Hand-over note after the visit to a metrology laboratory

The laboratory wants a granite surface plate that keeps floor vibration away from roundness testers, profilometers and balances. A press shop next door shakes the floor at 10 to 30 Hz. We expect to sell 40 a year.

**Work surface**
- 1829 x 914 mm, to suit existing fixtures.
- 864 mm high with the isolation off, because instruments are slid across from a neighbouring bench. The floor is up to 15 mm out of level.
- Flat within 0.015 mm unloaded. It may bend 0.02 mm more under load.
- Thirty 1/2-13 UNC fixings, tightened to 20 Nm. From the middle of the top, two rows of seven lie 425 and 235 mm to the rear, at 283 mm pitch. Two rows of eight lie 92 mm to the rear and 80 mm to the front, at 51, 334, 617 and 835 mm either side.

**Load and isolation**
- Instruments up to 700 kg. Their centre of mass may be 150 mm off the middle both ways at once.
- At 10 Hz and above, no more than a fifth of the vertical floor movement may reach the top.
- When instruments are moved, the top must return by itself to within 0.5 mm at each support.

**Site**
- Floor space 2.1 x 1.1 m. The floor and the lifting gear allow 1600 kg without instruments.
- No electrical parts near the balances.
- Clean, dry air at 6 bar is on hand through a 1/4 NPT hose end. Bottled nitrogen is the reserve, so there must be no steady bleed.
- Staff clean underneath, so it must lock off in a safe state.

**Money and shop**
The price aim is $16,000, with a build cost under $8,000. We are a stone-lapping and steel-fabrication shop with small machine tools. There is one welder, and at this volume we can pay only for small, simple moulds.

The designer's answer:

## What 10 Hz and 700 kg ask for

To pass a fifth at 10 Hz, an undamped support needs a natural frequency f with f²/(10² − f²) ≤ 0.2, so f must be below 4.1 Hz, with the top bare as well as loaded.

The slab and what floats with it weigh 11.4 kN, and the instruments add 6.9 kN. Centred, that is 4.6 kN on each of four supports. The off-centre case is worse and sizes the supports below.

| Support | At the brief's limits | Verdict |
|---|---|---|
| Steel springs | At 4.1 Hz bare, the stiffness is 1162 kg × (2π × 4.1)² = 770 N/mm. 6.9 kN sinks the top 9 mm, and more at the loaded corner | Does not return to height |
| Air piston with sliding seal | Soft, and can be levelled | Seal friction passes small movements |
| Air piston with rolling diaphragm | Soft, can be levelled, nothing slides | Chosen |

## How thick the stone must be

As a beam on supports 1620 mm apart, with E = 50 GPa, the slab bends FL³/48EI under 6.9 kN at its middle.

| Thickness | Bending | Whole mass |
|---|---|---|
| 200 mm | 0.020 mm, nothing spare | lighter |
| 254 mm | 0.010 mm | at most 1442 kg |
| 300 mm | 0.006 mm | about 210 kg more, not needed |

I take 254 mm. Its own weight bends it by a similar amount, so it is lapped while it stands on the four isolator points. Threads do not belong in stone, so stainless inserts are glued into 20 mm sockets, 1 mm below the face.

## Three heights, four isolators

Four independent height valves would over-define a plane, and opposite corners would fight. Three valves fix it: one for each front isolator and one for the rear pair. The price is that the rear pair shares one pressure, so the front pair alone resists a load that is off centre lengthwise.

For 700 kg placed 150 mm off both ways, toward a front corner:
- each front isolator carries (18.3 + 6.9 × 150/352)/4 = 5.3 kN
- the lengthwise offset adds 6.9 × 150/(2 × 810) = 0.64 kN
- the worst isolator carries 5.9 kN

The piston is 112 mm and the ring around it 132 mm. The effective diameter is 122 mm and the area 117 cm². At 5.5 bar that lifts 6.4 kN, which leaves half a bar below the house supply.

## Making the air soft, then damping it

With the piston in place, the chamber holds about 0.55 L. On its own it gives about 3.2 Hz bare with no useful damping. A 1.38 L tank joins each chamber through a capillary of 0.7 mm bore and 6 mm length.

- With both volumes working, f = √(1.4pA²/Vm)/2π. This gives 1.7 Hz bare and 1.6 Hz with 700 kg on top.
- If the capillary were blocked at 10 Hz, the bare top would pass 3.2²/(10² − 3.2²), about 11 %. The real value lies below that.

A second capillary of the same kind in each chamber's inlet slows the filling, so that the levelling does not hunt.

The tanks are flat 150 x 60 mm tubes that hang under the end rails. At the 10 bar proof, the edge of the long wall sees pb²/2t² = 1 × 138²/(2 × 6²) = 265 MPa. That settles the 6 mm wall and S355 steel.

## A piston that hangs and rocks

A load standing on top of the piston would tip it. The load goes down a rod into a well instead, and a 25 mm ball bears 30 mm below the piston's clamped face. The piston therefore hangs stable and can rock, which also lets the slab sway.

The ball stands in a hardened dish of R40. At 5.9 kN the contact pressure is about 3.6 GPa. On a flat plate it would be about 4.6 GPa, above the 4.2 GPa that is usual for hardened ball contacts.

The stroke is 14 mm and the slab floats at 10 mm. Below, the load plate lands on the clamp ring. Above, a disc on the well meets the top plate.

Left open, the gap under the load plate would trap a finger when the air is locked off. A skirt of 25 x 3 mm flat bar round the plate's rim keeps fingers out:
- It hangs 17 mm below the plate, so it still overlaps the clamp ring by 3 mm at full stroke.
- It stands 3 mm clear of the ring. The slab can sway about 30 × sin 3.4° = 1.8 mm before the disc meets the top plate.
- With the slab landed, its lower edge is still 26 mm above the air fittings.

## Height valves that use no air at rest

A bleed nozzle would empty the nitrogen bottles. Here a 7 mm ball closes both the supply seat and the hollow plunger at float height. A low slab pushes the ball off the supply seat, and a high slab lets the plunger leave the ball and vent.

The lever is 84 mm to the pad and 14 mm to the plunger, a ratio of 6. With the slab low, the springs push back with about 28 N, and supply air on the 8 mm plunger with 0.55 × 50 = 28 N. That is 56 N at the plunger. A landed slab bears on the pad's inner rim, 72 mm from the pivot, so the pad sees about 56 × 14/72 = 11 N. The foam pads are the only touch between stand and slab besides the isolators.

## A stand from saw and welder

The cost aim and the single welder rule out a machined or cast frame. All rails are one 75 mm square tube, mitred and welded inside 75 mm angle legs. The isolators stand on 12 mm plates across the corners. Taken as a beam of 139 mm diagonal span and 156 mm width, a plate sees about 59 MPa at 6.4 kN.

The M16 feet adjust 5 mm in and 35 mm out. Two flat cross members tie the long rails, and the left one carries the air supply.

| Pieces | Material | Process and what it asks |
|---|---|---|
| Slab | granite | sawn, milled, core drilled, lapped; eased edges |
| Legs, rails, cross members, foot posts, foot plates | mild steel S235 | sawn stock, welded, painted; vented hollows |
| Tank tubes | structural steel S355 | sawn stock; end plates set 8 mm in for a fillet |
| Corner plates, tank ends and bulkheads, brackets, bases, load plates | S235 | laser cut; threads tapped afterwards |
| Skirts | S235 | sawn flat bar, bent round the load plates and welded |
| Chambers | S235 | turned; seal face and holes cut after welding |
| Top plates, clamp rings, pistons, wells, knob cover | aluminium 6061-T6 | turned; radii where the diaphragm rolls |
| Valve bodies, manifold | 6061-T6 | milled; sawn and drilled |
| Rods; bearing plates | C45; tool steel O1 | turned; the plates hardened, ground and lapped |
| Inserts; plungers, retainers, orifices | stainless 303; brass C360 | turned |
| Levers; valve springs; pads | S235; stainless 304; foam | sawn and drilled; coiled; cut from sheet |
| Diaphragms | nitrile on polyester cloth | compression moulded; the main small mould |

Bought: filter-regulator, relief valve, padlockable venting shut-off valve, gauges, feet, balls, O-rings, push-in fittings, 6 mm tube, clips and screws.

## Building it before the stone closes it

1. Weld the tanks and prove them at 10 bar. Weld the stand and paint it.
2. Weld the skirts to the load plates and paint them. Build the isolators on the bench and bolt them to the corner plates.
3. Fit the valves and the air supply.
4. Lay and clip the tubes while the stand is open from above. Hold the valves' pads down, so that air reaches the isolators, and test the joints with soap.
5. Lap the slab, glue in the inserts and lower it onto the empty isolators.

## Check against the brief

| Target | Verdict |
|---|---|
| Top 1829 x 914 mm, 864 mm high with air off | met; it floats 10 mm higher |
| Floor 15 mm out of level | met; feet go out 35 mm |
| Flat within 0.015 mm | to be tested after lapping |
| Bends no more than 0.02 mm | 0.010 mm by calculation for a centred load; twist under an off-centre load to be tested |
| Thirty fixings | pattern met; 20 Nm to be tested |
| 700 kg, 150 mm off both ways | met; 5.9 of 6.4 kN |
| A fifth at 10 Hz | to be tested; about 11 % by calculation with the tank shut off |
| Returns within 0.5 mm | to be tested |
| Floor space, mass | met; 1880 x 964 mm, at most 1442 kg |
| No electrical parts, 1/4 NPT | met |
| No steady bleed | to be tested for leakage; the ball shuts both seats at rest |
| Locks off safely | not met yet; the valve vents the stand, the slab lands and skirts guard the load plates, but it can trap a finger over a height valve |
| Price $16,000, build cost $8,000 | not costed; stock tube, laser-cut plates and small moulds serve it |

Trade-offs I accept:
- The top can carry up to 816 kg of instruments, but such a load must stay within about 320 mm lengthwise or 270 mm crosswise of the middle, and closer if it is off both ways.
- Sideways sway is estimated at 3 Hz, stiffer than the vertical, and is still to be tested.
- The slab only rests on its load plates, so it travels apart from the stand.
- The tanks need draining once a year.

One risk I do not accept: the gap between the slab and the fork of each height valve can trap a finger. It is 26 mm at float height and 16 mm with the slab landed, and a finger needs 25 mm. The air is locked off before work there, but locking off also closes the gap on a hand that is already in it. Before release I must work out how to set the valves 9 mm lower, although their supply elbows stand only 4 mm above the rails, or how to cover the forks without touching the slab. The model does not have this yet.

design.py (build123d, millimetres) builds the pieces and their assembly, and ends with product, the parts list, where each made piece names the folder of its shop programs. Its other words: bodies: what moves as one, the first standing still; joins: how the copies of a body hold; joints: a tree, each at 0 in the pose drawn; after: joints that move first; holds_by: the pair that keeps a setting, or hand, or load; stops: copies that meet at the end of a range; followers: pushed along until they touch; springs: their two ends; order: each copy with the way it comes from, and how far; show: about six seconds of the product at work; comes_out: pulls right out; slack: loose by nature, but captive; slings: cloth or cord fast to two bodies; carries: the load of its use; yearly: how many are made in a year; spec: the ratings, loads, sizes and flows of such a product; harnesses: wires and cables with their ends, holds and runs, cut to length. Part 1 of 2:

FILE: design.py
"""Granite surface plate, 72 x 36 x 10 in, on four self-levelling air isolators."""
from math import asin, atan2, cos, degrees, hypot, pi, sin, sqrt

from build123d import *


UP = (Align.CENTER, Align.CENTER, Align.MIN)
DOWN = (Align.CENTER, Align.CENTER, Align.MAX)
EDGE = 0.5
CONE = 0.3  # height of a 118 degree drill point, in diameters

# Slab and inserts
SLAB_L, SLAB_W, SLAB_T, SLAB_TOP, SLAB_EDGE = 1829, 914, 254, 864, 3
SLAB_Z = SLAB_TOP - SLAB_T
INSERT_PITCH = 283
INSERTS = [(n * INSERT_PITCH, y) for y in (425, 235) for n in range(-3, 4)]
INSERTS += [(side * x, y) for y in (92, -80) for side in (-1, 1) for x in (51, 51 + INSERT_PITCH, 51 + 2 * INSERT_PITCH, 835)]
SOCKET_D, SOCKET_DEPTH = 20, 33
INSERT_D, INSERT_L = 19.7, 32
INSERT_THREAD, INSERT_LEAD, INSERT_TAP, INSERT_CORE, INSERT_DRILL = 12.7, 1.954, 20, 10.8, 25  # 1/2-13 UNC
KEY_D, KEY_W, KEY_Z = 17.5, 3, (6, 16)  # grooves that key the epoxy

# Stand
STAND_L, STAND_W, LEG, LEG_T, LEG_Z, LEG_TOP = 1880, 964, 75, 6, 12, 558
RAIL, WALL, HEAVY_WALL, CROSS_WALL = 75, 4, 6, 3  # the heavy wall is for tanks and posts
LOWER_Z, RAIL_TOP = 118, 500
UPPER_Z = RAIL_TOP - RAIL
RAIL_X, RAIL_Y = (STAND_L - RAIL) / 2 - LEG_T, (STAND_W - RAIL) / 2 - LEG_T
CROSS_L = 2 * RAIL_Y - RAIL
VENT_D = 6  # lets welding gas out of the closed tubes
FLAT_W, FLAT_H, CROSS_X = 150, 50, 525  # flat tube of cross members; the tanks share its width
PLATE_T = 12
FOOT_PLATE_Z, FOOT_PLATE_T = 40, 18
FOOT_D, FOOT_H, FOOT_BALL, FOOT_PIVOT, FOOT_NUT_H = 60, 27, 16, 11, 8  # ball-jointed foot and lock nut, inside the leg
STUD_D, STUD_LEAD, STUD_L, STUD_FLATS = 16, 2, 66, 24  # M16
NUT_TURN = 360 * (FOOT_PLATE_Z - FOOT_NUT_H - FOOT_H) / STUD_LEAD  # down to the stud's hexagon; the stud can then go in as far
FOOT_TURN = 360 * (STUD_L / STUD_LEAD + 1)  # right out; it fills the plate's thread for the first 35 mm
POST_L = LOWER_Z - FOOT_PLATE_Z - FOOT_PLATE_T
TANK_L, TANK_H, TANK_X = 250, 60, 853  # two tanks end to end under each end rail
TANK_INSET, TANK_PLAY = 8, 0.2  # the end plates stand back in the tube, for a 6 mm fillet
TANK_Z = UPPER_Z - TANK_H / 2

# Each corner has its own coordinates: the isolator's axis at 0, the leg toward -x and -y
INSET = 130
RAIL_MID = LEG_T + RAIL / 2 - INSET
STRAP_OUT, STRAP_END, STRAP_HALF = 118, 112, 110
STRAP = [(-STRAP_OUT, STRAP_OUT - STRAP_HALF), (STRAP_OUT - STRAP_HALF, -STRAP_OUT), (STRAP_END, -STRAP_OUT),
         (STRAP_END, STRAP_HALF - STRAP_END), (STRAP_HALF - STRAP_END, STRAP_END), (-STRAP_OUT, STRAP_END)]
BOLT_D, BOLT_HOLE, BOLT_AT = 10, 11, 92
BOLTS = [(BOLT_AT, -BOLT_AT), (-BOLT_AT, BOLT_AT)]

# Air ports: G1/8 and G1/4 (ISO 228), and 1/4 NPT at the inlet; studs without a seal of their own take thread sealant
PORT_D, PORT_LEAD, PORT_CORE, PORT_TAP, PORT_DRILL = 9.73, 0.907, 8.8, 10, 12
MAIN_D, MAIN_LEAD, MAIN_CORE, MAIN_TAP, MAIN_DRILL = 13.157, 1.337, 11.8, 14, 17
NPT_D, NPT_LEAD = 13.716, 1.411
PORT_STUD, MAIN_STUD = 8, 9
# One capillary in each isolator's inlet steadies the levelling; one in each tank's port damps the bounce
ORIFICE_FLATS, ORIFICE_H, ORIFICE_NECK, ORIFICE_BORE, ORIFICE_L = 14, 15, (8.4, 1.6), 0.7, 6
SCREW_D, SCREW_CORE, SCREW_HOLE, SCREW_BORE, SCREW_SINK = 5, 4.2, 5.5, 9.5, 6  # M5 cap screws

# Isolator; heights are over the underside of its base, without air
BASE_Z = RAIL_TOP + PLATE_T
BASE_D, EAR_R = 190, 16
CAN_D, CHAMBER_BORE, CHAMBER_H = 168, 140, 46
REGISTER_D, REGISTER_H, SEAL_D, SEAL_DEPTH, SEAL_CORD = 141, 5, 146.6, 1.55, 2
SPOT_D, SPOT_DEPTH = 18, 0.7
RING_PCD, RING_SCREWS, RING_START, RING_TAP, RING_DRILL = 156, 6, 15, 10, 14
TOP_Z, TOP_T, TOP_BORE, SPIGOT_D, SPIGOT_H = PLATE_T + CHAMBER_H, 6, 124, REGISTER_D - 0.2, 3
RING_Z, RING_BORE = TOP_Z + TOP_T, 132
LOAD_Z = SLAB_Z - BASE_Z - PLATE_T
RING_H = LOAD_Z - RING_Z
STROKE, FLOAT, SUPPLY_BAR, PAYLOAD = 14, 10, 5.5, 8000
ROCK = 3.4  # degrees; at float height the limit disc then meets the top plate
SKIRT_BORE, SKIRT_T, SKIRT_H, SKIRT_DROP = CAN_D + 6, 3, 25, STROKE + 3  # covers the gap under the load plate over the whole stroke
SKIN, PLY, PINCH, SKIN_OUT, SKIN_IN, SKIN_R, FOLD_H = 1.4, 0.4, 1.2, 147, 84, 2, 6  # the skin is rubber and fabric ply together
BEAD_W, BEAD_H, CHANNEL_W, CHANNEL_DEPTH = 3, 2.4, 4, 2.2  # a bead at each rim, squeezed into a channel
OUTER_BEAD, INNER_BEAD = SKIN_OUT - BEAD_W, SKIN_IN + BEAD_W
RECESS_D, BOSS_D = OUTER_BEAD + CHANNEL_W, INNER_BEAD - CHANNEL_W
PISTON_Z, PISTON_D, PISTON_H, PISTON_BORE = RING_Z - STROKE / 2, 112, 23, 46
PISTON_PCD, PISTON_SCREWS, HUB_TAP, HUB_DRILL = 64, 6, 15, 18
HUB_D, LIMIT_D, LIMIT_T = PISTON_D - 2 * SKIN_R, 134, 6
HUB_H = PISTON_Z - (TOP_Z - SPIGOT_H - STROKE)
WELL_D, WELL_H, WELL_BORE, WELL_DEPTH = 56, 42, 40, 36
ANVIL_D, ANVIL_T, DISH_R, DISH_DEPTH, BALL_D = 39.7, 7, 40, 1, 25
BALL_Z = PISTON_Z - WELL_DEPTH + ANVIL_T - DISH_DEPTH + BALL_D / 2
ROD_D, ROD_L, ROD_STUD, ROD_LEAD, ROD_STUD_L, ROD_NECK = 35, 51, 8, 1.25, 11, (6.2, 2)  # M8, set with thread-locking compound
ROD_Z = LOAD_Z - ROD_L
GROOVE_D, GROOVE_W, GROOVE_Z, CENTRING_CORD = 28.4, 6, 12, 5  # the ring stands 0.8 clear of the well, so the piston rocks freely
CUP_D, CUP_DEPTH, CUP_DRILL = 24.93, 9, 24.5
CUP_TIP = BALL_Z - ROD_Z + BALL_D / 2 * sqrt(1 + (2 * CONE) ** 2)  # the ball bears on the drill's cone
LIFT = 4 * SUPPLY_BAR / 10 * pi * ((PISTON_D + RING_BORE) / 4) ** 2  # newtons, on the middle of the four folds

# Levelling valve; heights are over the underside of its body, the plunger's axis is at 0
VALVE_X, VALVE_Z = 135, 524
VALVE_BACK, VALVE_L, VALVE_W, VALVE_H, FORK_Z, FORK_H, FORK_L, FORK_GAP = 18, 40, 25, 55, 59.5, 70, 15, 12.4
VALVE_FRONT = VALVE_L - VALVE_BACK
SEAT_Z, SEAT_D, GUIDE_Z, GUIDE_D, OUTLET_Z, PASSAGE_D, MOUTH_D, MOUTH_DEPTH = 30, 5, 32, 8, 37, 4, 12, 1.5
CAGE_D, RETAINER_SEAT, RETAINER_D, RETAINER_L, RETAINER_BORE = 7.9, 8, 8.04, 4, 3
RETAINER_FLANGE, RETAINER_PILOT = (8.6, 1), (5, 1.5)
MOUNT_X, MOUNT_Z = 13, (12, 50)
BRACKET_L, BRACKET_T, BRACKET_H = 30, 6, 82
BRACKET_HOLES = [(MOUNT_X - VALVE_FRONT + BRACKET_L, VALVE_Z - RAIL_TOP + z) for z in MOUNT_Z]
LEVER_W, LEVER_T, LEVER_L, LEVER_TAIL = 12, 6, 101, 7
PIVOT_X, PIVOT_Z, PIN_D, PIN_L, PIN_SEAT, PIN_EYE, ARM = 14, 64, 3, 24, 2.97, 3.1, 84
ADJUSTER_D, ADJUSTER_L, PAD_D, HEAD_H, PAD_T, NUT_H = 6, 20, 24, 5, 15, 3  # the pad is firm cellular polyurethane
# At float height the lever is level and the pad lies flat; without air the slab tilts it down by the pad's rim
PAD_TOP, PAD_RIM = SLAB_Z + FLOAT - VALVE_Z - PIVOT_Z, ARM - PAD_D / 2
TILT = atan2(PAD_TOP, PAD_RIM) - asin((PAD_TOP - FLOAT) / hypot(PAD_TOP, PAD_RIM))
LEVER_SWING = [degrees(TILT) + angle for angle in (-10.5, 13)]  # from the arm on the body's edge to the tail on the fork's floor
ADJUSTER_FREE = PAD_TOP - PAD_T - HEAD_H - LEVER_T / 2 - NUT_H
PLUNGER_D, PLUNGER_L, NOSE_D, NOSE_L, BLEED_D, BLEED_DEPTH, DOME_H = 7.95, 30.1, 3.8, 12.5, 2.2, 25, 1
GLAND_D, GLAND_W, GLAND_Z, PLUNGER_CORD, EXHAUST_D, EXHAUST_Z = 5.3, 2, 14, 1.5, 1.5, 24
DOME_R = (PLUNGER_D**2 / 4 + DOME_H**2) / (2 * DOME_H)
PLUNGER_Z = PIVOT_Z - (LEVER_T / 2 + DOME_R + PIVOT_X * sin(TILT)) / cos(TILT) + DOME_R - PLUNGER_L
OVERTRAVEL, PLUNGER_LIFT = 0.8, 5
POPPET_D = 7  # a hard ball on two lapped seats, so that filling and venting meet at one height
POPPET_Z = PLUNGER_Z - sqrt(POPPET_D**2 - BLEED_D**2) / 2
POPPET_LIFT = SEAT_Z - sqrt(POPPET_D**2 - SEAT_D**2) / 2 - POPPET_Z
POPPET_SPRING_Z = PORT_DRILL + RETAINER_L
FITTING_STUD, FITTING_L, ELBOW_H, ELBOW_REACH = 6, 19, 14, 21
# Springs: wire, outside diameter, active coils, free length, fitted length
PLUNGER_SPRING = (0.9, 7.4, 5, 15.5, PLUNGER_Z + NOSE_L - GUIDE_Z)
POPPET_SPRING = (0.5, 6.4, 6, 13, POPPET_Z - sqrt(POPPET_D**2 - 5.4**2) / 2 - POPPET_SPRING_Z)

# Air supply under the left cross member; heights are over that member's underside
REGULATOR_X, REGULATOR_Y = -543, -340
# The usual 40 mm modular filter-regulator: M28 x 1 panel nut on a panel of 3.5 at most, knob 68 over and bowl 88 under its ports
REGULATOR_BODY, REGULATOR_PORT, KNOB_TOP, BOWL_END, KNOB_TURNS = 40, -30, 68, 88, 6
PANEL_THREAD, PANEL_HOLE, BONNET_H, HAND_HOLE = 28, 28.5, 12, 80
COVER_D, COVER_RIM, COVER_H, COVER_R, COVER_SPIGOT, COVER_PIP = 110, 11, 27, 110, (79, 3), (9, 5)
MANIFOLD_W, MANIFOLD_TOP, MANIFOLD_L, NIPPLE_H = 30, 18, 92, 5
# Side ports of the manifold, as turn about z and depth under its inlet: inlet, relief valve; left feed, rear feed, gauge
MANIFOLD_MAINS, MANIFOLD_PORTS = [(0, 0), (90, 22)], [(180, 0), (90, 46), (270, 62)]
GALLERY_L = MANIFOLD_TOP + MANIFOLD_PORTS[-1][1] + 3
SUPPLY_GAUGE, VALVE_GAUGE = (39, 29), (27, 21)  # diameter, height of the dial
SHUT_OFF_L, HANDLE_Z, LOCK_AT, LOCK_HOLE, ADAPTER_L = 45, 26, 20, 6.5, 20

# Air tubes: calibrated polyurethane 6 x 4 for 10 bar, in push-in sockets (ISO 14743), bent to R30 at the least; none touches what floats
TUBE_D, TUBE_BORE, TUBE_INSERT = 6, 4, 17
FEED_DIP, OUTLET_RISE, INLET_DIP, TANK_LEAN = 15, 5, 45, 35  # degrees by which tees and elbows are swivelled to aim their tubes
# Nylon P-clips, each on an M4 screw that is tapped into the stand
CLIP_W, CLIP_T, CLIP_BEND, CLIP_REACH, CLIP_HOLE, CLIP_LEGS = 10, 1.2, 1, 11, 4.4, 2.6
CLIP_SCREW, CLIP_LEAD, CLIP_SCREW_L, CLIP_WASHER = 4, 0.7, 8, (9, 4.3, 0.8)
RAIL_CLIP_PITCH = 300
RAIL_CLIPS = [(700, -20), *[(n * RAIL_CLIP_PITCH, 10) for n in (-1, 0, 1)]]  # along and over the middle of an upper rail's inner face
SIDE_CLIP, TOP_CLIPS = 30, [(25, -240), (45, 70), (-55, 60)]  # along a cross member's outer side; across and along its top


def drilled(d, depth, tap=0, tap_depth=0):
    """Cuts a blind hole downward at the current locations, with the drill's point and a tapped part."""
    Cylinder(d / 2, depth, align=DOWN, mode=Mode.SUBTRACT)
    with Locations((0, 0, -depth)):
        Cone(0, d / 2, CONE * d, align=DOWN, mode=Mode.SUBTRACT)
    if tap:
        Cylinder(tap / 2, tap_depth, align=DOWN, mode=Mode.SUBTRACT)


def rims(part, d):
    """The circular edges of that diameter, lowest first."""
    return part.edges().filter_by(GeomType.CIRCLE).filter_by(lambda e: abs(2 * e.radius - d) < 0.01).sort_by(Axis.Z)


def sleeve(outside, bore, length):
    with BuildPart() as part:
        Cylinder(outside / 2, length, align=UP)
        Hole(bore / 2)
    return part.part


def hexagon(flats, height):
    with BuildPart() as part:
        with BuildSketch():
            RegularPolygon(flats / 2, 6, major_radius=False)
        extrude(amount=height)
    return part.part


def side_port(angle, reach, z):
    """A port that looks outward from the z axis."""
    return Rot(Z=angle) * Location((reach, 0, z), (0, 90, 0))


def box_tube(w, h, wall, length):
    """Stock tube along z, about its middle."""
    with BuildPart() as tube:
        with BuildSketch():
            RectangleRounded(w, h, 2 * wall)
            RectangleRounded(w - 2 * wall, h - 2 * wall, wall, mode=Mode.SUBTRACT)
        extrude(amount=length / 2, both=True)
    return tube.part


def make_slab():
    with BuildPart() as slab:
        Box(SLAB_L, SLAB_W, SLAB_T, align=UP)
        chamfer(slab.edges(), SLAB_EDGE)
        with Locations(*[(x, y, SLAB_T) for x, y in INSERTS]):
            Hole(SOCKET_D / 2, SOCKET_DEPTH)
    return slab.part


def make_insert():
    with BuildPart() as insert:
        Cylinder(INSERT_D / 2, INSERT_L, align=UP)
        chamfer(rims(insert, INSERT_D)[-1], EDGE)
        with Locations(*[(0, 0, z) for z in KEY_Z]):
            add(sleeve(SOCKET_D, KEY_D, KEY_W), mode=Mode.SUBTRACT)
        with Locations((0, 0, INSERT_L)):
            drilled(INSERT_CORE, INSERT_DRILL, INSERT_THREAD, INSERT_TAP)
        chamfer(rims(insert, INSERT_THREAD)[-1], EDGE)
    return insert.part


def make_leg():
    # Rolled angle; its root radius, and the corners of rails and foot plate that the welder grinds back to clear it, are left sharp
    with BuildPart() as leg:
        with BuildSketch():
            Rectangle(LEG, LEG_T, align=Align.MIN)
            Rectangle(LEG_T, LEG, align=Align.MIN)
        extrude(amount=LEG_TOP - LEG_Z)
    return leg.part


def mitred_rail(half):
    """Lies along its z, with y up and x toward the outside of the stand."""
    with BuildPart() as rail:
        add(box_tube(RAIL, RAIL, WALL, 2 * half + RAIL))
        for end in (-1, 1):
            split(bisect_by=Plane((0, 0, end * half), z_dir=(1, 0, -end)))
        with Locations(Location((0, -RAIL / 2, 0), (90, 0, 0))):
            Hole(VENT_D / 2, 2 * WALL)
    return rail.part


def make_long_rail():
    return mitred_rail(RAIL_X)


def make_upper_rail():
    """A long rail that is tapped for the tube clips; front and rear are alike, so either fits either place."""
    with BuildPart() as rail:
        add(make_long_rail())
        with Locations(*RAIL_SEATS):
            Hole(CLIP_SCREW / 2, 2 * WALL)
    return rail.part


def make_end_rail():
    return mitred_rail(RAIL_Y)


def make_cross_member():
    """Lies along its z, with y up: the regulator's hole below, a hand hole above; they vent the one that carries none."""
    with BuildPart() as member:
        add(box_tube(FLAT_W, FLAT_H, CROSS_WALL, CROSS_L))
        with Locations(Location((REGULATOR_X + CROSS_X, FLAT_H / 2, -REGULATOR_Y), (-90, 0, 0))):
            CounterBoreHole(PANEL_HOLE / 2, HAND_HOLE / 2, 2 * CROSS_WALL)
        with Locations(*MEMBER_SEATS):  # tapped for the tube clips, both members alike
            Hole(CLIP_SCREW / 2, 2 * CROSS_WALL)
    return member.part


def make_foot_post():
    return box_tube(RAIL, RAIL, HEAVY_WALL, POST_L)


def make_foot_plate():
    with BuildPart() as plate:
        Box(RAIL, RAIL, FOOT_PLATE_T, align=UP)
        Hole(STUD_D / 2)
    return plate.part


def make_corner_plate():
    with BuildPart() as plate:
        with BuildSketch():
            Polygon(*STRAP, align=None)
        extrude(amount=PLATE_T)
        with Locations(*BOLTS):
            Hole(BOLT_D / 2)
    return plate.part


def make_tank_tube():
    """Lies along its z, with the drain in its floor."""
    with BuildPart() as tube:
        add(box_tube(FLAT_W, TANK_H, HEAVY_WALL, TANK_L))
        with Locations(DRAIN):
            Hole(PORT_D / 2, 2 * HEAVY_WALL)
    return tube.part


def make_tank_bulkhead():
    with BuildPart() as plate:
        with BuildSketch():
            RectangleRounded(FLAT_W - 2 * HEAVY_WALL - TANK_PLAY, TANK_H - 2 * HEAVY_WALL - TANK_PLAY, HEAVY_WALL)
        extrude(amount=PLATE_T)
    return plate.part


def make_tank_end():
    with BuildPart() as plate:
        add(make_tank_bulkhead())
        Hole(PORT_D / 2)
    return plate.part


def make_valve_bracket():
    with BuildPart() as bracket:
        Box(BRACKET_L, BRACKET_H, BRACKET_T, align=Align.MIN)
        with Locations(*BRACKET_HOLES):
            Hole(SCREW_D / 2)
    return bracket.part


def make_base():
    with BuildPart() as base:
        with BuildSketch():
            Circle(BASE_D / 2)
            SlotCenterPoint((0, 0), BOLTS[0], 2 * EAR_R)
        extrude(amount=PLATE_T)
        with Locations(*BOLTS):
            Hole(BOLT_HOLE / 2)
    return base.part


def make_chamber():
    """The inlet port faces +x; the port on +y leads to the tank."""
    with BuildPart() as chamber:
        add(sleeve(CAN_D, CHAMBER_BORE, CHAMBER_H))
        with Locations((0, 0, CHAMBER_H)):
            Hole(REGISTER_D / 2, REGISTER_H)
            Hole(SEAL_D / 2, SEAL_DEPTH)
            with PolarLocations(RING_PCD / 2, RING_SCREWS, RING_START):
                drilled(SCREW_CORE, RING_DRILL, SCREW_D, RING_TAP)
        with Locations(*PORTS):
            Cylinder(SPOT_D / 2, SPOT_DEPTH, align=UP, mode=Mode.SUBTRACT)
            Hole(PORT_D / 2, 2 * PORT_DRILL)
    return chamber.part


def make_orifice():
    """Screws in between a port and its fitting; the capillary runs through the tip of its stud."""
    with BuildPart() as orifice:
        add(hexagon(ORIFICE_FLATS, ORIFICE_H))
        Cylinder(PORT_D / 2, PORT_STUD, align=DOWN)
        with Locations((0, 0, -ORIFICE_NECK[1])):
            add(sleeve(PORT_D, *ORIFICE_NECK), mode=Mode.SUBTRACT)
        chamfer(rims(orifice, PORT_D)[0], PORT_LEAD * 0.8)
        with Locations((0, 0, ORIFICE_H)):
            Hole(PORT_D / 2, PORT_TAP)
            Hole(PORT_CORE / 2, PORT_DRILL)
            Hole(PASSAGE_D / 2, ORIFICE_H + PORT_STUD - ORIFICE_L)
        Hole(ORIFICE_BORE / 2)
    return orifice.part


def channel(d):
    """The room for a bead, under z = 0."""
    return Pos(Z=-CHANNEL_DEPTH) * sleeve(d + CHANNEL_W, d - CHANNEL_W, CHANNEL_DEPTH)


def make_top_plate():
    with BuildPart() as plate:
        Cylinder(CAN_D / 2, TOP_T, align=UP)
        Cylinder(SPIGOT_D / 2, SPIGOT_H, align=DOWN)
        Hole(TOP_BORE / 2)
        chamfer([rims(plate, SPIGOT_D)[0], rims(plate, TOP_BORE)[-1]], EDGE)
        add(Pos(Z=TOP_T) * channel(OUTER_BEAD), mode=Mode.SUBTRACT)
        with PolarLocations(RING_PCD / 2, RING_SCREWS, RING_START):
            Hole(SCREW_HOLE / 2)
    return plate.part


def fold(start, end):
    """Section of the diaphragm between two depths under its top face; the outer flange lies on z = 0."""
    low, inner, outer = PISTON_Z - RING_Z, PISTON_D / 2, RING_BORE / 2
    with BuildSketch() as section:
        with BuildLine():
            for depth in start, end:
                wall_in, wall_out, flange = inner + depth, outer - depth, SKIN - depth
                FilletPolyline((SKIN_IN / 2, low + flange), (wall_in, low + flange), (wall_in, FOLD_H), radius=SKIN_R + depth)
                TangentArc((wall_in, FOLD_H), (wall_out, FOLD_H), tangent=(0, 1))
                FilletPolyline((wall_out, FOLD_H), (wall_out, flange), (SKIN_OUT / 2, flange), radius=SKIN_R + depth)
            for rim, top in (SKIN_IN / 2, low + SKIN), (SKIN_OUT / 2, SKIN):
                Line((rim, top - start), (rim, top - end))
        make_face()
    return section.sketch


def make_fabric_ply():
    """Woven polyester on the diaphragm's dry side; it carries the pressure."""
    with BuildPart() as ply:
        with BuildSketch(Plane.XZ):
            add(fold(0, PLY))
        revolve(axis=Axis.Z)
    return ply.part


def make_diaphragm():
    """70 Shore nitrile, moulded onto the ply: one rolling fold, and a bead at each rim."""
    with BuildPart() as diaphragm:
        with BuildSketch(Plane.XZ):
            add(fold(PLY, SKIN))
            with Locations((OUTER_BEAD / 2, 0), (INNER_BEAD / 2, PISTON_Z - RING_Z)):
                Rectangle(BEAD_W, BEAD_H, align=(Align.CENTER, Align.MAX))
        revolve(axis=Axis.Z)
        fillet([rims(diaphragm, d + side * BEAD_W)[0] for d in (OUTER_BEAD, INNER_BEAD) for side in (-1, 1)], BEAD_W / 3)
    return diaphragm.part


def make_clamp_ring():
    with BuildPart() as ring:
        add(sleeve(CAN_D, RING_BORE, RING_H))
        Hole(RECESS_D / 2, PINCH)
        fillet(rims(ring, RING_BORE)[0], SKIN_R)
        chamfer(rims(ring, CAN_D), EDGE)
        with Locations((0, 0, RING_H)), PolarLocations(RING_PCD / 2, RING_SCREWS, RING_START):
            CounterBoreHole(SCREW_HOLE / 2, SCREW_BORE / 2, SCREW_SINK)
    return ring.part


def make_piston():
    with BuildPart() as piston:
        add(sleeve(PISTON_D, PISTON_BORE, PISTON_H))
        add(sleeve(PISTON_D, BOSS_D, PINCH), mode=Mode.SUBTRACT)
        fillet(rims(piston, PISTON_D), SKIN_R)
        with Locations((0, 0, PISTON_H)), PolarLocations(PISTON_PCD / 2, PISTON_SCREWS):
            CounterBoreHole(SCREW_HOLE / 2, SCREW_BORE / 2, SCREW_SINK)
    return piston.part


def make_well():
    """Spacer, limit disc and gas-tight well in one, under z = 0."""
    with BuildPart() as well:
        Cylinder(HUB_D / 2, HUB_H, align=DOWN)
        with Locations((0, 0, -HUB_H)):
            Cylinder(LIMIT_D / 2, LIMIT_T, align=DOWN)
        Cylinder(WELL_D / 2, WELL_H, align=DOWN)
        Hole(WELL_BORE / 2, WELL_DEPTH)
        add(channel(INNER_BEAD), mode=Mode.SUBTRACT)
        fillet(rims(well, HUB_D)[-1], SKIN_R)
        chamfer([rims(well, WELL_BORE)[-1], rims(well, WELL_D)[0]], 2 * EDGE)
        with PolarLocations(PISTON_PCD / 2, PISTON_SCREWS):
            drilled(SCREW_CORE, HUB_DRILL, SCREW_D, HUB_TAP)
    return well.part


def make_bearing_plate():
    """The ball rolls in a lapped dish, which centres it and spreads its load."""
    with BuildPart() as plate:
        Cylinder(ANVIL_D / 2, ANVIL_T, align=UP)
        chamfer(rims(plate, ANVIL_D), EDGE)
        with Locations((0, 0, ANVIL_T - DISH_DEPTH)):
            Sphere(DISH_R, align=UP, mode=Mode.SUBTRACT)
    return plate.part


def make_rod():
    with BuildPart() as rod:
        Cylinder(ROD_D / 2, ROD_L, align=UP)
        with Locations((0, 0, ROD_L)):
            Cylinder(ROD_STUD / 2, ROD_STUD_L, align=UP)
            add(sleeve(ROD_STUD, *ROD_NECK), mode=Mode.SUBTRACT)
        chamfer(rims(rod, ROD_STUD)[-1], ROD_LEAD * 0.8)
        chamfer(rims(rod, ROD_D)[0], 2 * EDGE)
        with Locations((0, 0, GROOVE_Z)):
            add(sleeve(ROD_D, GROOVE_D, GROOVE_W), mode=Mode.SUBTRACT)
        with Locations(Rot(X=180)):
            Hole(CUP_D / 2, CUP_DEPTH)
            drilled(CUP_DRILL, CUP_TIP - CONE * CUP_DRILL)
    return rod.part


def make_load_plate():
    return sleeve(SKIRT_BORE, ROD_STUD, PLATE_T)


def make_skirt():
    """Flat bar, bent round the load plate; the plate's rim stands out above it for the weld."""
    return sleeve(SKIRT_BORE + 2 * SKIRT_T, SKIRT_BORE, SKIRT_H)


def make_valve_body():
    """Supply from below, gauge toward +x, outlet toward -x."""
    with BuildPart() as body:
        with Locations((VALVE_FRONT, 0)):
            Box(VALVE_L, VALVE_W, VALVE_H, align=(Align.MAX, Align.CENTER, Align.MIN))
            Box(FORK_L, VALVE_W, FORK_H, align=(Align.MAX, Align.CENTER, Align.MIN))
        with Locations((PIVOT_X, 0, FORK_Z)):
            Box(VALVE_L, FORK_GAP, FORK_H, align=UP, mode=Mode.SUBTRACT)
        Hole(SEAT_D / 2)
        with Locations((0, 0, VALVE_H)):
            Hole(GUIDE_D / 2, VALVE_H - GUIDE_Z)
            drilled(MOUTH_D, MOUTH_DEPTH)  # lets the exhaust out and leads the seal in
        Hole(CAGE_D / 2, SEAT_Z)
        Hole(RETAINER_SEAT / 2, POPPET_SPRING_Z + 1)
        Hole(PORT_CORE / 2, PORT_DRILL)
        Hole(PORT_D / 2, PORT_TAP)
        with Locations(GAUGE_PORT, OUTLET):
            drilled(PORT_CORE, PORT_DRILL, PORT_D, PORT_TAP)
        with Locations(OUTLET):
            Hole(PASSAGE_D / 2)
        with Locations(Plane.XZ):
            with Locations(*[(MOUNT_X, z) for z in MOUNT_Z]):
                Hole(SCREW_HOLE / 2)
            with Locations((PIVOT_X, PIVOT_Z)):
                Hole(PIN_SEAT / 2)
    return body.part


def make_retainer():
    """Pressed in up to its flange, it seats the poppet spring and keeps spring and ball in the valve."""
    with BuildPart() as retainer:
        Cylinder(RETAINER_FLANGE[0] / 2, RETAINER_FLANGE[1], align=DOWN)
        Cylinder(RETAINER_D / 2, RETAINER_L, align=UP)
        chamfer(rims(retainer, RETAINER_D)[-1], EDGE / 2)
        Cylinder(RETAINER_PILOT[0] / 2, RETAINER_L + RETAINER_PILOT[1], align=UP)
        Hole(RETAINER_BORE / 2)
    return retainer.part


def make_plunger():
    """Its hollow nose is the exhaust seat."""
    with BuildPart() as plunger:
        with BuildSketch(Plane.XZ):
            with BuildLine():
                Polyline((0, PLUNGER_L), (0, 0), (NOSE_D / 2, 0), (NOSE_D / 2, NOSE_L), (PLUNGER_D / 2, NOSE_L), (PLUNGER_D / 2, PLUNGER_L - DOME_H))
                TangentArc((0, PLUNGER_L), (PLUNGER_D / 2, PLUNGER_L - DOME_H), tangent=(1, 0))
            make_face()
        revolve(axis=Axis.Z)
        with Locations((0, 0, GLAND_Z)):
            add(sleeve(GUIDE_D, GLAND_D, GLAND_W), mode=Mode.SUBTRACT)
        with Locations(Rot(X=180)):
            drilled(BLEED_D, BLEED_DEPTH)
        with Locations(Location((0, 0, EXHAUST_Z), (0, 90, 0))):
            Hole(EXHAUST_D / 2)
    return plunger.part


def make_plunger_spring():
    wire, outside, _, _, length = PLUNGER_SPRING
    return sleeve(outside, outside - 2 * wire, length)


def make_poppet_spring():
    wire, outside, _, _, length = POPPET_SPRING
    return sleeve(outside, outside - 2 * wire, length)


def make_lever():
    """The pivot is at the origin."""
    with BuildPart() as lever:
        with Locations((LEVER_TAIL, 0)):
            Box(LEVER_L, LEVER_W, LEVER_T, align=(Align.MAX, Align.CENTER, Align.CENTER))
        with Locations((-ARM, 0)):
            Hole(ADJUSTER_D / 2)
        with Locations(Plane.XZ):
            Hole(PIN_EYE / 2)
    return lever.part


def make_pad():
    with BuildPart() as pad:
        Cylinder(PAD_D / 2, PAD_T, align=UP)
    return pad.part


def make_knob_cover():
    """Lies in the hand hole, over the regulator's knob."""
    pip_d, pip_h = COVER_PIP
    with BuildPart() as cover:
        with BuildSketch(Plane.XZ):
            with BuildLine():
                Polyline((pip_d / 2, COVER_H), (pip_d / 2, COVER_H + pip_h), (0, COVER_H + pip_h), (0, 0), (COVER_D / 2, 0), (COVER_D / 2, COVER_RIM))
                RadiusArc((pip_d / 2, COVER_H), (COVER_D / 2, COVER_RIM), COVER_R)
            make_face()
        revolve(axis=Axis.Z)
        Cylinder(COVER_SPIGOT[0] / 2, COVER_SPIGOT[1], align=DOWN)
        chamfer([rims(cover, COVER_SPIGOT[0])[0], rims(cover, COVER_D)[0], rims(cover, pip_d)[-1]], EDGE)
    return cover.part


def make_manifold():
    """One upright gallery, plugged at the top; the inlet faces +x at z = 0."""
    with BuildPart() as manifold:
        with Locations((0, 0, MANIFOLD_TOP)):
            Box(MANIFOLD_W, MANIFOLD_W, MANIFOLD_L, align=DOWN)
            drilled(PORT_CORE, GALLERY_L, PORT_D, PORT_TAP)
        with Locations(*MAINS):
            drilled(MAIN_CORE, MAIN_DRILL, MAIN_D, MAIN_TAP)
        with Locations(*BRANCHES):
            drilled(PORT_CORE, MANIFOLD_W / 2, PORT_D, PORT_TAP)
    return manifold.part


# Bought parts


def make_screw(length):
    with BuildPart() as screw:
        Cylinder(4.25, 5, align=UP)
        Cylinder(SCREW_D / 2, length, align=DOWN)
        with Locations((0, 0, 2.25)):
            add(hexagon(4, 3), mode=Mode.SUBTRACT)
    return screw.part


def make_bolt():
    with BuildPart() as bolt:
        add(hexagon(16, 6.4))
        Cylinder(BOLT_D / 2, 25, align=DOWN)
    return bolt.part


def make_nut(d, flats, height):
    with BuildPart() as nut:
        add(hexagon(flats, height))
        Hole(d / 2)
    return nut.part


def make_foot_stud():
    """Ball, hexagon and thread; the floor is z = 0."""
    with BuildPart() as stud:
        with Locations((0, 0, FOOT_PIVOT)):
            Sphere(FOOT_BALL / 2)
            Cylinder(5.5, FOOT_H - FOOT_PIVOT, align=UP)
        with Locations((0, 0, FOOT_H)):
            add(Pos(Z=-8) * hexagon(STUD_FLATS, 8))
            Cylinder(STUD_D / 2, STUD_L, align=UP)
        chamfer(stud.edges().sort_by(Axis.Z)[-1], STUD_LEAD * 0.6)
    return stud.part


def make_foot():
    with BuildPart() as foot:
        Cylinder(FOOT_D / 2, 7, align=UP)
        with Locations((0, 0, 7)):
            Cone(FOOT_D / 2, 14, 7.5, align=UP)
        fillet(rims(foot, FOOT_D), 2)
        with Locations((0, 0, FOOT_PIVOT)):
            Sphere(FOOT_BALL / 2 + 0.03, mode=Mode.SUBTRACT)
    return foot.part


def make_height_screw():
    with BuildPart() as screw:
        Cylinder(PAD_D / 2, HEAD_H, align=UP)
        chamfer(rims(screw, PAD_D), EDGE)
        Cylinder(ADJUSTER_D / 2, ADJUSTER_L, align=DOWN)
    return screw.part


def o_ring(bore, cord):
    return Torus((bore + cord) / 2, cord / 2)


def make_fitting(*mouths):
    """Push-in fitting with a socket at each mouth: straight, an elbow or a run tee."""
    radius, height = (6.4, ELBOW_H + 6.4) if SIDE in mouths else (5.9, ELBOW_H)
    with BuildPart() as fitting:
        add(hexagon(13, 5))
        Cylinder(PORT_D / 2, FITTING_STUD, align=DOWN)
        Cylinder(radius, height, align=UP)
        with Locations(*mouths):
            Cylinder(5, 2.5, align=DOWN)  # release collar
            with Locations((0, 0, -2.5)):
                Cylinder(radius - 0.1, 14, align=DOWN)
            Hole(TUBE_D / 2 + 0.1, TUBE_INSERT)
            Hole(2.1, ELBOW_REACH)
        with Locations((0, 0, ELBOW_H + 2.5)):
            Cylinder(2.25, ELBOW_H + 2.5 + FITTING_STUD, align=DOWN, mode=Mode.SUBTRACT)
    return fitting.part


def make_tube_clip():
    """P-clip, closed; its screw is on the z axis and the tube runs along y."""
    loop, bend, upper = (TUBE_D + CLIP_T) / 2, CLIP_BEND + CLIP_T / 2, CLIP_LEGS - CLIP_T / 2
    x, _, z = CLIP_BORE.position
    fall = asin((z - upper - bend) / (loop + bend))
    root = x + (loop + bend) * cos(fall)
    with BuildPart() as clip:
        with BuildLine(Plane.XZ) as band:
            Line((CLIP_W / 2, CLIP_T / 2), (x, CLIP_T / 2))
            CenterArc((x, z), loop, -90, -270 - degrees(fall))
            CenterArc((root, upper + bend), bend, 180 - degrees(fall), 90 + degrees(fall))
            Line((root, upper), (CLIP_W / 2, upper))
        with BuildSketch(Plane.YZ.offset(CLIP_W / 2)):
            Rectangle(CLIP_W, CLIP_T, align=(Align.CENTER, Align.MIN))
        sweep(path=band.line)
        Hole(CLIP_HOLE / 2)
        fillet(clip.edges().filter_by(Axis.Z).group_by(Axis.X)[-1], 0.4 * CLIP_W)
    return clip.part


def make_clip_screw():
    with BuildPart() as screw:
        Cylinder(4, 3.1, align=UP)
        fillet(rims(screw, 8)[-1], 1.7)
        Cylinder(CLIP_SCREW / 2, CLIP_SCREW_L, align=DOWN)
        with Locations((0, 0, 3.1)), PolarLocations(0, 2, angular_range=180):
            Box(4.4, 1, 2, align=DOWN, mode=Mode.SUBTRACT)  # cross recess
    return screw.part


def make_regulator():
    """Its panel seat is z = 0; air flows from +x to -x."""
    with BuildPart() as regulator:
        Cylinder(PANEL_THREAD / 2, BONNET_H, align=UP)
        Cylinder(17.5, BOWL_END - 10 - REGULATOR_PORT, align=DOWN)  # bonnet and filter bowl
        fillet(rims(regulator, 35)[0], 10)
        Cylinder(4.5, BOWL_END - REGULATOR_PORT, align=DOWN)  # drain cock
        with Locations((0, 0, REGULATOR_PORT)):
            Box(REGULATOR_BODY, REGULATOR_BODY, 32)
        with Locations((0, 0, BONNET_H)):
            Hole(4.05, BONNET_H)
        with Locations(*REGULATOR_PORTS):
            Hole(MAIN_D / 2, MAIN_TAP)
            Hole(4, REGULATOR_BODY)
    return regulator.part


def make_regulator_knob():
    """Pulled up to turn, pressed down to lock."""
    top = REGULATOR_PORT + KNOB_TOP
    with BuildPart() as knob:
        Cylinder(4, top, align=UP)
        with BuildSketch(Plane.XY.offset(top)):
            Circle(13)
            with PolarLocations(14, 12):
                Circle(2, mode=Mode.SUBTRACT)
        extrude(amount=BONNET_H + EDGE - top)
    return knob.part


def make_nipple():
    with BuildPart() as nipple:
        add(hexagon(14, NIPPLE_H))
        with Locations((0, 0, -MAIN_STUD)):
            Cylinder(MAIN_D / 2, NIPPLE_H + 2 * MAIN_STUD, align=UP)
        Hole(4)
    return nipple.part


def make_relief_valve():
    with BuildPart() as valve:
        Cylinder(MAIN_D / 2, MAIN_STUD, align=DOWN)
        add(hexagon(17, 10))
        Cylinder(7.5, 36, align=UP)
        Cylinder(4.5, 44, align=UP)  # test knob
        Hole(3, MAIN_STUD)
        with Locations(side_port(0, 0, 16)):
            Hole(2.5)
    return valve.part


def make_plug():
    with BuildPart() as plug:
        Cylinder(PORT_D / 2, PORT_STUD, align=DOWN)
        chamfer(rims(plug, PORT_D), EDGE)
        add(Pos(Z=-4) * hexagon(5, 4), mode=Mode.SUBTRACT)
    return plug.part


def make_gauge(d, dial):
    """Stem, case and pointer; dial is the height of the dial over the thread's shoulder."""
    with BuildPart() as gauge:
        Cylinder(PORT_D / 2, PORT_STUD, align=DOWN)
        Box(14, 14, 8, align=UP)
        with Locations((0, 0, 8)):
            Cylinder(d / 2, dial - 5, align=UP)
        fillet(rims(gauge, d), 1)
        with Locations((0, 0, dial)):
            Cylinder(d / 2 - 2, 3, align=UP, mode=Mode.SUBTRACT)
            Cylinder(1, 1, align=UP)
        with BuildSketch(Plane.XY.offset(dial + 0.5)):
            Circle(2)
            SlotCenterPoint((-d / 12, -d / 12), (-d / 5, -d / 5), 1)
        extrude(amount=0.5)
    return gauge.part


def make_dial(d, dial):
    with BuildPart() as face:
        add(Pos(Z=dial) * sleeve(d - 4, 2, 0.5))
        with PolarLocations(d / 2 - 4, 11, -45, 270, endpoint=True):
            Box(2.4, 0.5, 3 * dial, mode=Mode.SUBTRACT)
    return face.part


def lock_strap(length, thickness):
    """Reaches toward -y, with the eye for a padlock."""
    with BuildPart() as strap:
        with BuildSketch():
            SlotCenterPoint((0, -length / 2), (0, 0), 14)
        extrude(amount=thickness)
        with Locations((0, -LOCK_AT)):
            Hole(LOCK_HOLE / 2)
    return strap.part


def make_shut_off():
    """Venting ball valve along z, its male shoulder on z = 0, its neck toward +x; shut, it lets the air of the stand out."""
    with BuildPart() as body:
        add(hexagon(22, SHUT_OFF_L))
        Cylinder(MAIN_D / 2, MAIN_STUD, align=DOWN)
        Hole(4)
        with Locations((0, 0, SHUT_OFF_L)):
            Hole(MAIN_D / 2, MAIN_TAP)
        with Locations(SHUT_OFF_BALL):
            Cylinder(6, HANDLE_Z - EDGE, align=UP)
            add(Pos(Z=HANDLE_Z - 2.5) * lock_strap(LOCK_AT, 2))
            Sphere(7.1, mode=Mode.SUBTRACT)
            Cylinder(3.1, HANDLE_Z, align=UP, mode=Mode.SUBTRACT)
            Hole(1.25)  # vent
    return body.part


def make_shut_off_handle():
    """Ball, stem and lever, shut."""
    with BuildPart() as handle:
        Sphere(7)
        Cylinder(3, HANDLE_Z + 6, align=UP)
        with Locations(Rot(X=90)):
            Hole(4, 7)
        add(Pos(Z=HANDLE_Z) * lock_strap(65, 3))
    return handle.part


def make_inlet_adapter():
    with BuildPart() as adapter:
        add(hexagon(19, ADAPTER_L))
        Cylinder(MAIN_D / 2, MAIN_STUD, align=DOWN)
        Hole(4)
        with Locations((0, 0, ADAPTER_L)):
            Hole(NPT_D / 2, MAIN_TAP)
    return adapter.part


# Places
PORTS = [side_port(angle, CAN_D / 2 - SPOT_DEPTH, CHAMBER_H / 2) for angle in (0, 90)]
OUTLET, GAUGE_PORT = Location((-VALVE_BACK, 0, OUTLET_Z), (0, -90, 0)), Location((VALVE_FRONT, 0, OUTLET_Z), (0, 90, 0))
STRAIGHT, SIDE, RUN = Pos(Z=FITTING_L), Location((ELBOW_REACH, 0, ELBOW_H), (0, 90, 0)), Pos(Z=ELBOW_H + ELBOW_REACH)  # where tubes leave a fitting
REGULATOR_PORTS = [side_port(angle, REGULATOR_BODY / 2, REGULATOR_PORT) for angle in (0, 180)]
MAINS, BRANCHES = [[side_port(angle, MANIFOLD_W / 2, -depth) for angle, depth in ports] for ports in (MANIFOLD_MAINS, MANIFOLD_PORTS)]
SHUT_OFF_BALL = side_port(0, 0, 20)
DRAIN = Location((0, -TANK_H / 2, 0), (90, 0, 0))
CLIP_BORE = Pos(-CLIP_REACH, 0, CLIP_T + TUBE_D / 2)
RAIL_SEATS = [Location((-RAIL / 2, y, z), (0, -90, 0)) for z, y in RAIL_CLIPS]
MEMBER_SEATS = [Location((-FLAT_W / 2, 0, SIDE_CLIP), (0, -90, 0)), *[Location((x, FLAT_H / 2, z), (-90, 0, 0)) for x, z in TOP_CLIPS]]
LEVER = Location((PIVOT_X, 0, PIVOT_Z), (0, -degrees(TILT), 0))
ADJUSTER = LEVER * Pos(-ARM)
CORNERS = [Location((x * (STAND_L / 2 - INSET), y * (STAND_W / 2 - INSET), 0), (0, 0, 90 * n))
           for n, (x, y) in enumerate([(-1, -1), (1, -1), (1, 1), (-1, 1)])]
FEET = [corner * Pos(RAIL_MID, RAIL_MID) for corner in CORNERS]
ISOLATORS = [corner * Pos(Z=BASE_Z) for corner in CORNERS]
VALVE_CORNERS = (0, 3, 1)  # front left, rear left for both rear isolators, and front right
VALVES = [CORNERS[n] * Pos(VALVE_X, RAIL_MID, VALVE_Z) for n in VALVE_CORNERS]
ALONG_Y = Rot(X=90)
LONG_RAILS, UPPER_RAILS = [[Rot(Z=a) * Pos(RAIL_Y, 0, z + RAIL / 2) * ALONG_Y for a in (-90, 90)] for z in (LOWER_Z, UPPER_Z)]
MEMBERS = [Rot(Z=a) * Pos(-CROSS_X, 0, RAIL_TOP - FLAT_H / 2) * ALONG_Y for a in (0, 180)]
TANKS = [Pos(x * TANK_X, 0, TANK_Z) * Rot(Z=angle) * ALONG_Y * Pos(Z=TANK_L / 2) for x, angle in [(-1, 0), (1, 0), (1, 180), (-1, 180)]]
REGULATOR = Pos(REGULATOR_X, REGULATOR_Y, RAIL_TOP - FLAT_H)
SHUT_OFF, NIPPLE = [REGULATOR * port for port in REGULATOR_PORTS]
MANIFOLD = REGULATOR * Pos(-REGULATOR_BODY / 2 - NIPPLE_H - MANIFOLD_W / 2, 0, REGULATOR_PORT)
LEFT_FEED, REAR_FEED, GAUGE = [MANIFOLD * port * Rot(Z=angle) for port, angle in zip(BRANCHES, (0, FEED_DIP - 90, 90))]
ADAPTER = SHUT_OFF * Pos(Z=SHUT_OFF_L)
CHAMBER_PORTS, DAMPERS = [[place * Pos(Z=PLATE_T) * port for place in ISOLATORS] for port in PORTS]
TANK_ENDS = [tank * Pos(Z=TANK_L / 2 - TANK_INSET) for tank in TANKS]
INLETS, TANK_PORTS = [[port * Pos(Z=ORIFICE_H) for port in ports] for ports in (CHAMBER_PORTS, TANK_ENDS)]
SUPPLIES = [valve * Rot(X=180) for valve in VALVES]
OUTLETS = [valve * OUTLET * Rot(Z=90 - OUTLET_RISE) for valve in VALVES]
VALVE_INLETS = [INLETS[n] * Rot(Z=90 - INLET_DIP) for n in VALVE_CORNERS]
TANK_ELBOWS = [port * Rot(Z=90 + side * TANK_LEAN) for port, side in zip(TANK_PORTS, (-1, 1, -1, 1))]
# Each clip is turned about its screw to the way of its tube: one on the front rail, three on the rear rail, two on each cross member
CLIPS = [UPPER_RAILS[n] * seat * Rot(Z=turn) for n, seat, turn in zip((0, 1, 1, 1), RAIL_SEATS, (-160, -100, -90, -80))]
CLIPS += [MEMBERS[n] * seat * Rot(Z=turn) for n, seat, turn in zip((0, 0, 1, 1), MEMBER_SEATS, (-100, -55, 90, 75))]

if __name__ == "__main__":
    insert, leg, long_rail, end_rail, cross_member = make_insert(), make_leg(), make_long_rail(), make_end_rail(), make_cross_member()
    foot_post, foot_plate, foot, foot_stud, corner_plate = make_foot_post(), make_foot_plate(), make_foot(), make_foot_stud(), make_corner_plate()
    tank_tube, tank_end, bulkhead, bracket = make_tank_tube(), make_tank_end(), make_tank_bulkhead(), make_valve_bracket()
    base, chamber, orifice, top_plate, diaphragm = make_base(), make_chamber(), make_orifice(), make_top_plate(), make_diaphragm()
    ring, piston, well, bearing_plate, rod = make_clamp_ring(), make_piston(), make_well(), make_bearing_plate(), make_rod()
    load_plate, skirt, valve_body, plunger, lever, pad = make_load_plate(), make_skirt(), make_valve_body(), make_plunger(), make_lever(), make_pad()
    ply, retainer, plunger_spring, poppet_spring = make_fabric_ply(), make_retainer(), make_plunger_spring(), make_poppet_spring()
    screw, bolt, height_screw, plug = make_screw(30), make_bolt(), make_height_screw(), make_plug()
    locknut, foot_nut = make_nut(ADJUSTER_D, 10, NUT_H), make_nut(STUD_D, STUD_FLATS, FOOT_NUT_H)
    fitting, elbow, tee = make_fitting(STRAIGHT), make_fitting(SIDE), make_fitting(SIDE, RUN)
    upper_rail, tube_clip, clip_washer, clip_screw = make_upper_rail(), make_tube_clip(), sleeve(*CLIP_WASHER), make_clip_screw()
    ring_screws = PolarLocations(RING_PCD / 2, RING_SCREWS, RING_START).locations
    piston_screws = PolarLocations(PISTON_PCD / 2, PISTON_SCREWS).locations
    assembly = Compound(children=[
        Pos(Z=SLAB_Z) * make_slab(),  # Slab-1
        *[Pos(x, y, SLAB_TOP - SOCKET_DEPTH) * insert for x, y in INSERTS],  # Insert
        *[c * Pos(-INSET, -INSET, LEG_Z) * leg for c in CORNERS],  # Leg
        *[r * long_rail for r in LONG_RAILS],  # Long rail
        *[r * upper_rail for r in UPPER_RAILS],  # Upper rail
        *[Rot(Z=a) * Pos(RAIL_X, 0, z + RAIL / 2) * ALONG_Y * end_rail for z in (LOWER_Z, UPPER_Z) for a in (180, 0)],  # End rail
        *[m * cross_member for m in MEMBERS],  # Cross member
        *[f * Pos(Z=LOWER_Z - POST_L / 2) * foot_post for f in FEET],  # Foot post
        *[f * Pos(Z=FOOT_PLATE_Z) * foot_plate for f in FEET],  # Foot plate
        *[f * foot for f in FEET],  # Foot
        *[f * foot_stud for f in FEET],  # Foot stud
        *[f * Pos(Z=FOOT_PLATE_Z - FOOT_NUT_H) * foot_nut for f in FEET],  # Foot nut
        *[c * Pos(Z=RAIL_TOP) * corner_plate for c in CORNERS],  # Corner plate
        *[t * tank_tube for t in TANKS],  # Tank tube
        *[t * Pos(Z=-PLATE_T) * tank_end for t in TANK_ENDS],  # Tank end
        *[t * Pos(Z=TANK_INSET - TANK_L / 2) * bulkhead for t in TANKS],  # Tank bulkhead
        *[p * plug for p in [*[t * DRAIN for t in TANKS], MANIFOLD * Pos(Z=MANIFOLD_TOP)]],  # Plug
        *[v * Pos(VALVE_FRONT - BRACKET_L, VALVE_W / 2 + BRACKET_T, RAIL_TOP - VALVE_Z) * ALONG_Y * bracket for v in VALVES],  # Valve bracket
        *[i * base for i in ISOLATORS],  # Base
        *[i * Pos(*at, PLATE_T) * sleeve(20, 10.5, 2) for i in ISOLATORS for at in BOLTS],  # Washer
        *[i * Pos(*at, PLATE_T + 2) * bolt for i in ISOLATORS for at in BOLTS],  # Bolt
        *[i * Pos(Z=PLATE_T) * chamber for i in ISOLATORS],  # Chamber
        *[p * orifice for p in CHAMBER_PORTS + TANK_ENDS],  # Orifice
        *[i * Pos(Z=TOP_Z - SEAL_DEPTH / 2) * o_ring(REGISTER_D + 1, SEAL_CORD) for i in ISOLATORS],  # Chamber seal
        *[i * Pos(Z=TOP_Z) * top_plate for i in ISOLATORS],  # Top plate
        *[i * Pos(Z=RING_Z) * diaphragm for i in ISOLATORS],  # Diaphragm

        *[i * Pos(Z=RING_Z) * ply for i in ISOLATORS],  # Fabric ply
        *[i * Pos(Z=RING_Z) * ring for i in ISOLATORS],  # Clamp ring
        *[i * at * Pos(Z=LOAD_Z - SCREW_SINK) * screw for i in ISOLATORS for at in ring_screws],  # Ring screw
        *[i * Pos(Z=PISTON_Z) * piston for i in ISOLATORS],  # Piston
        *[i * Pos(Z=PISTON_Z) * well for i in ISOLATORS],  # Well
        *[i * at * Pos(Z=PISTON_Z + PISTON_H - SCREW_SINK) * screw for i in ISOLATORS for at in piston_screws],  # Piston screw
        *[i * Pos(Z=PISTON_Z - WELL_DEPTH) * bearing_plate for i in ISOLATORS],  # Bearing plate
        *[i * Pos(Z=BALL_Z) * Sphere(BALL_D / 2) for i in ISOLATORS],  # Ball
        *[i * Pos(Z=ROD_Z) * rod for i in ISOLATORS],  # Rod
        *[i * Pos(Z=ROD_Z + GROOVE_Z + GROOVE_W / 2) * o_ring(28, CENTRING_CORD) for i in ISOLATORS],  # Centring ring
        *[i * Pos(Z=LOAD_Z) * load_plate for i in ISOLATORS],  # Load plate
        *[i * Pos(Z=LOAD_Z - SKIRT_DROP) * skirt for i in ISOLATORS],  # Skirt
        *[v * valve_body for v in VALVES],  # Valve body
        *[v * Pos(MOUNT_X, -VALVE_W / 2, z) * ALONG_Y * screw for v in VALVES for z in MOUNT_Z],  # Valve screw
        *[v * Pos(Z=PLUNGER_Z) * plunger for v in VALVES],  # Plunger
        *[v * Pos(Z=PLUNGER_Z + GLAND_Z + GLAND_W / 2) * o_ring(GLAND_D, PLUNGER_CORD) for v in VALVES],  # Plunger seal
        *[v * Pos(Z=GUIDE_Z) * plunger_spring for v in VALVES],  # Plunger spring
        *[v * Pos(Z=POPPET_Z) * Sphere(POPPET_D / 2) for v in VALVES],  # Poppet
        *[v * Pos(Z=POPPET_SPRING_Z) * poppet_spring for v in VALVES],  # Poppet spring
        *[v * Pos(Z=PORT_DRILL) * retainer for v in VALVES],  # Retainer
        *[v * LEVER * lever for v in VALVES],  # Lever
        *[v * Pos(PIVOT_X, PIN_L / 2, PIVOT_Z) * ALONG_Y * Cylinder(PIN_D / 2, PIN_L, align=UP) for v in VALVES],  # Pin
        *[v * ADJUSTER * Pos(Z=PAD_TOP - PAD_T - HEAD_H) * height_screw for v in VALVES],  # Height screw
        *[v * ADJUSTER * Pos(Z=LEVER_T / 2) * locknut for v in VALVES],  # Locknut
        *[v * ADJUSTER * Pos(Z=PAD_TOP - PAD_T) * pad for v in VALVES],  # Pad
        *[p * fitting for p in DAMPERS + [INLETS[2]]],  # Fitting
        *[p * elbow for p in SUPPLIES + OUTLETS + VALVE_INLETS[::2] + [LEFT_FEED] + TANK_ELBOWS],  # Elbow
        *[p * tee for p in (VALVE_INLETS[1], REAR_FEED)],  # Tee
        *[c * tube_clip for c in CLIPS],  # Tube clip
        *[c * Pos(Z=CLIP_LEGS) * clip_washer for c in CLIPS],  # Clip washer
        *[c * Pos(Z=CLIP_LEGS + CLIP_WASHER[-1]) * clip_screw for c in CLIPS],  # Clip screw
        REGULATOR * make_regulator(),  # Regulator-1
        REGULATOR * make_regulator_knob(),  # Regulator knob-1
        REGULATOR * Pos(Z=CROSS_WALL) * make_nut(PANEL_THREAD, 34, 6),  # Panel nut-1
        REGULATOR * Pos(Z=FLAT_H) * make_knob_cover(),  # Knob cover-1
        NIPPLE * make_nipple(),  # Nipple-1
        MANIFOLD * make_manifold(),  # Manifold-1
        MANIFOLD * MAINS[1] * make_relief_valve(),  # Relief valve-1
        GAUGE * make_gauge(*SUPPLY_GAUGE),  # Gauge-1
        GAUGE * make_dial(*SUPPLY_GAUGE),  # Gauge dial-1
        *[v * GAUGE_PORT * Rot(Z=90) * make_gauge(*VALVE_GAUGE) for v in VALVES],  # Valve gauge
        *[v * GAUGE_PORT * Rot(Z=90) * make_dial(*VALVE_GAUGE) for v in VALVES],  # Valve gauge dial
        SHUT_OFF * make_shut_off(),  # Shut-off valve-1
        SHUT_OFF * SHUT_OFF_BALL * make_shut_off_handle(),  # Shut-off handle-1
        ADAPTER * make_inlet_adapter(),  # Inlet adapter-1
    ])


def point(place, *at):
    return [round(v, 3) for v in (place * Pos(*at or (0, 0, 0))).position]
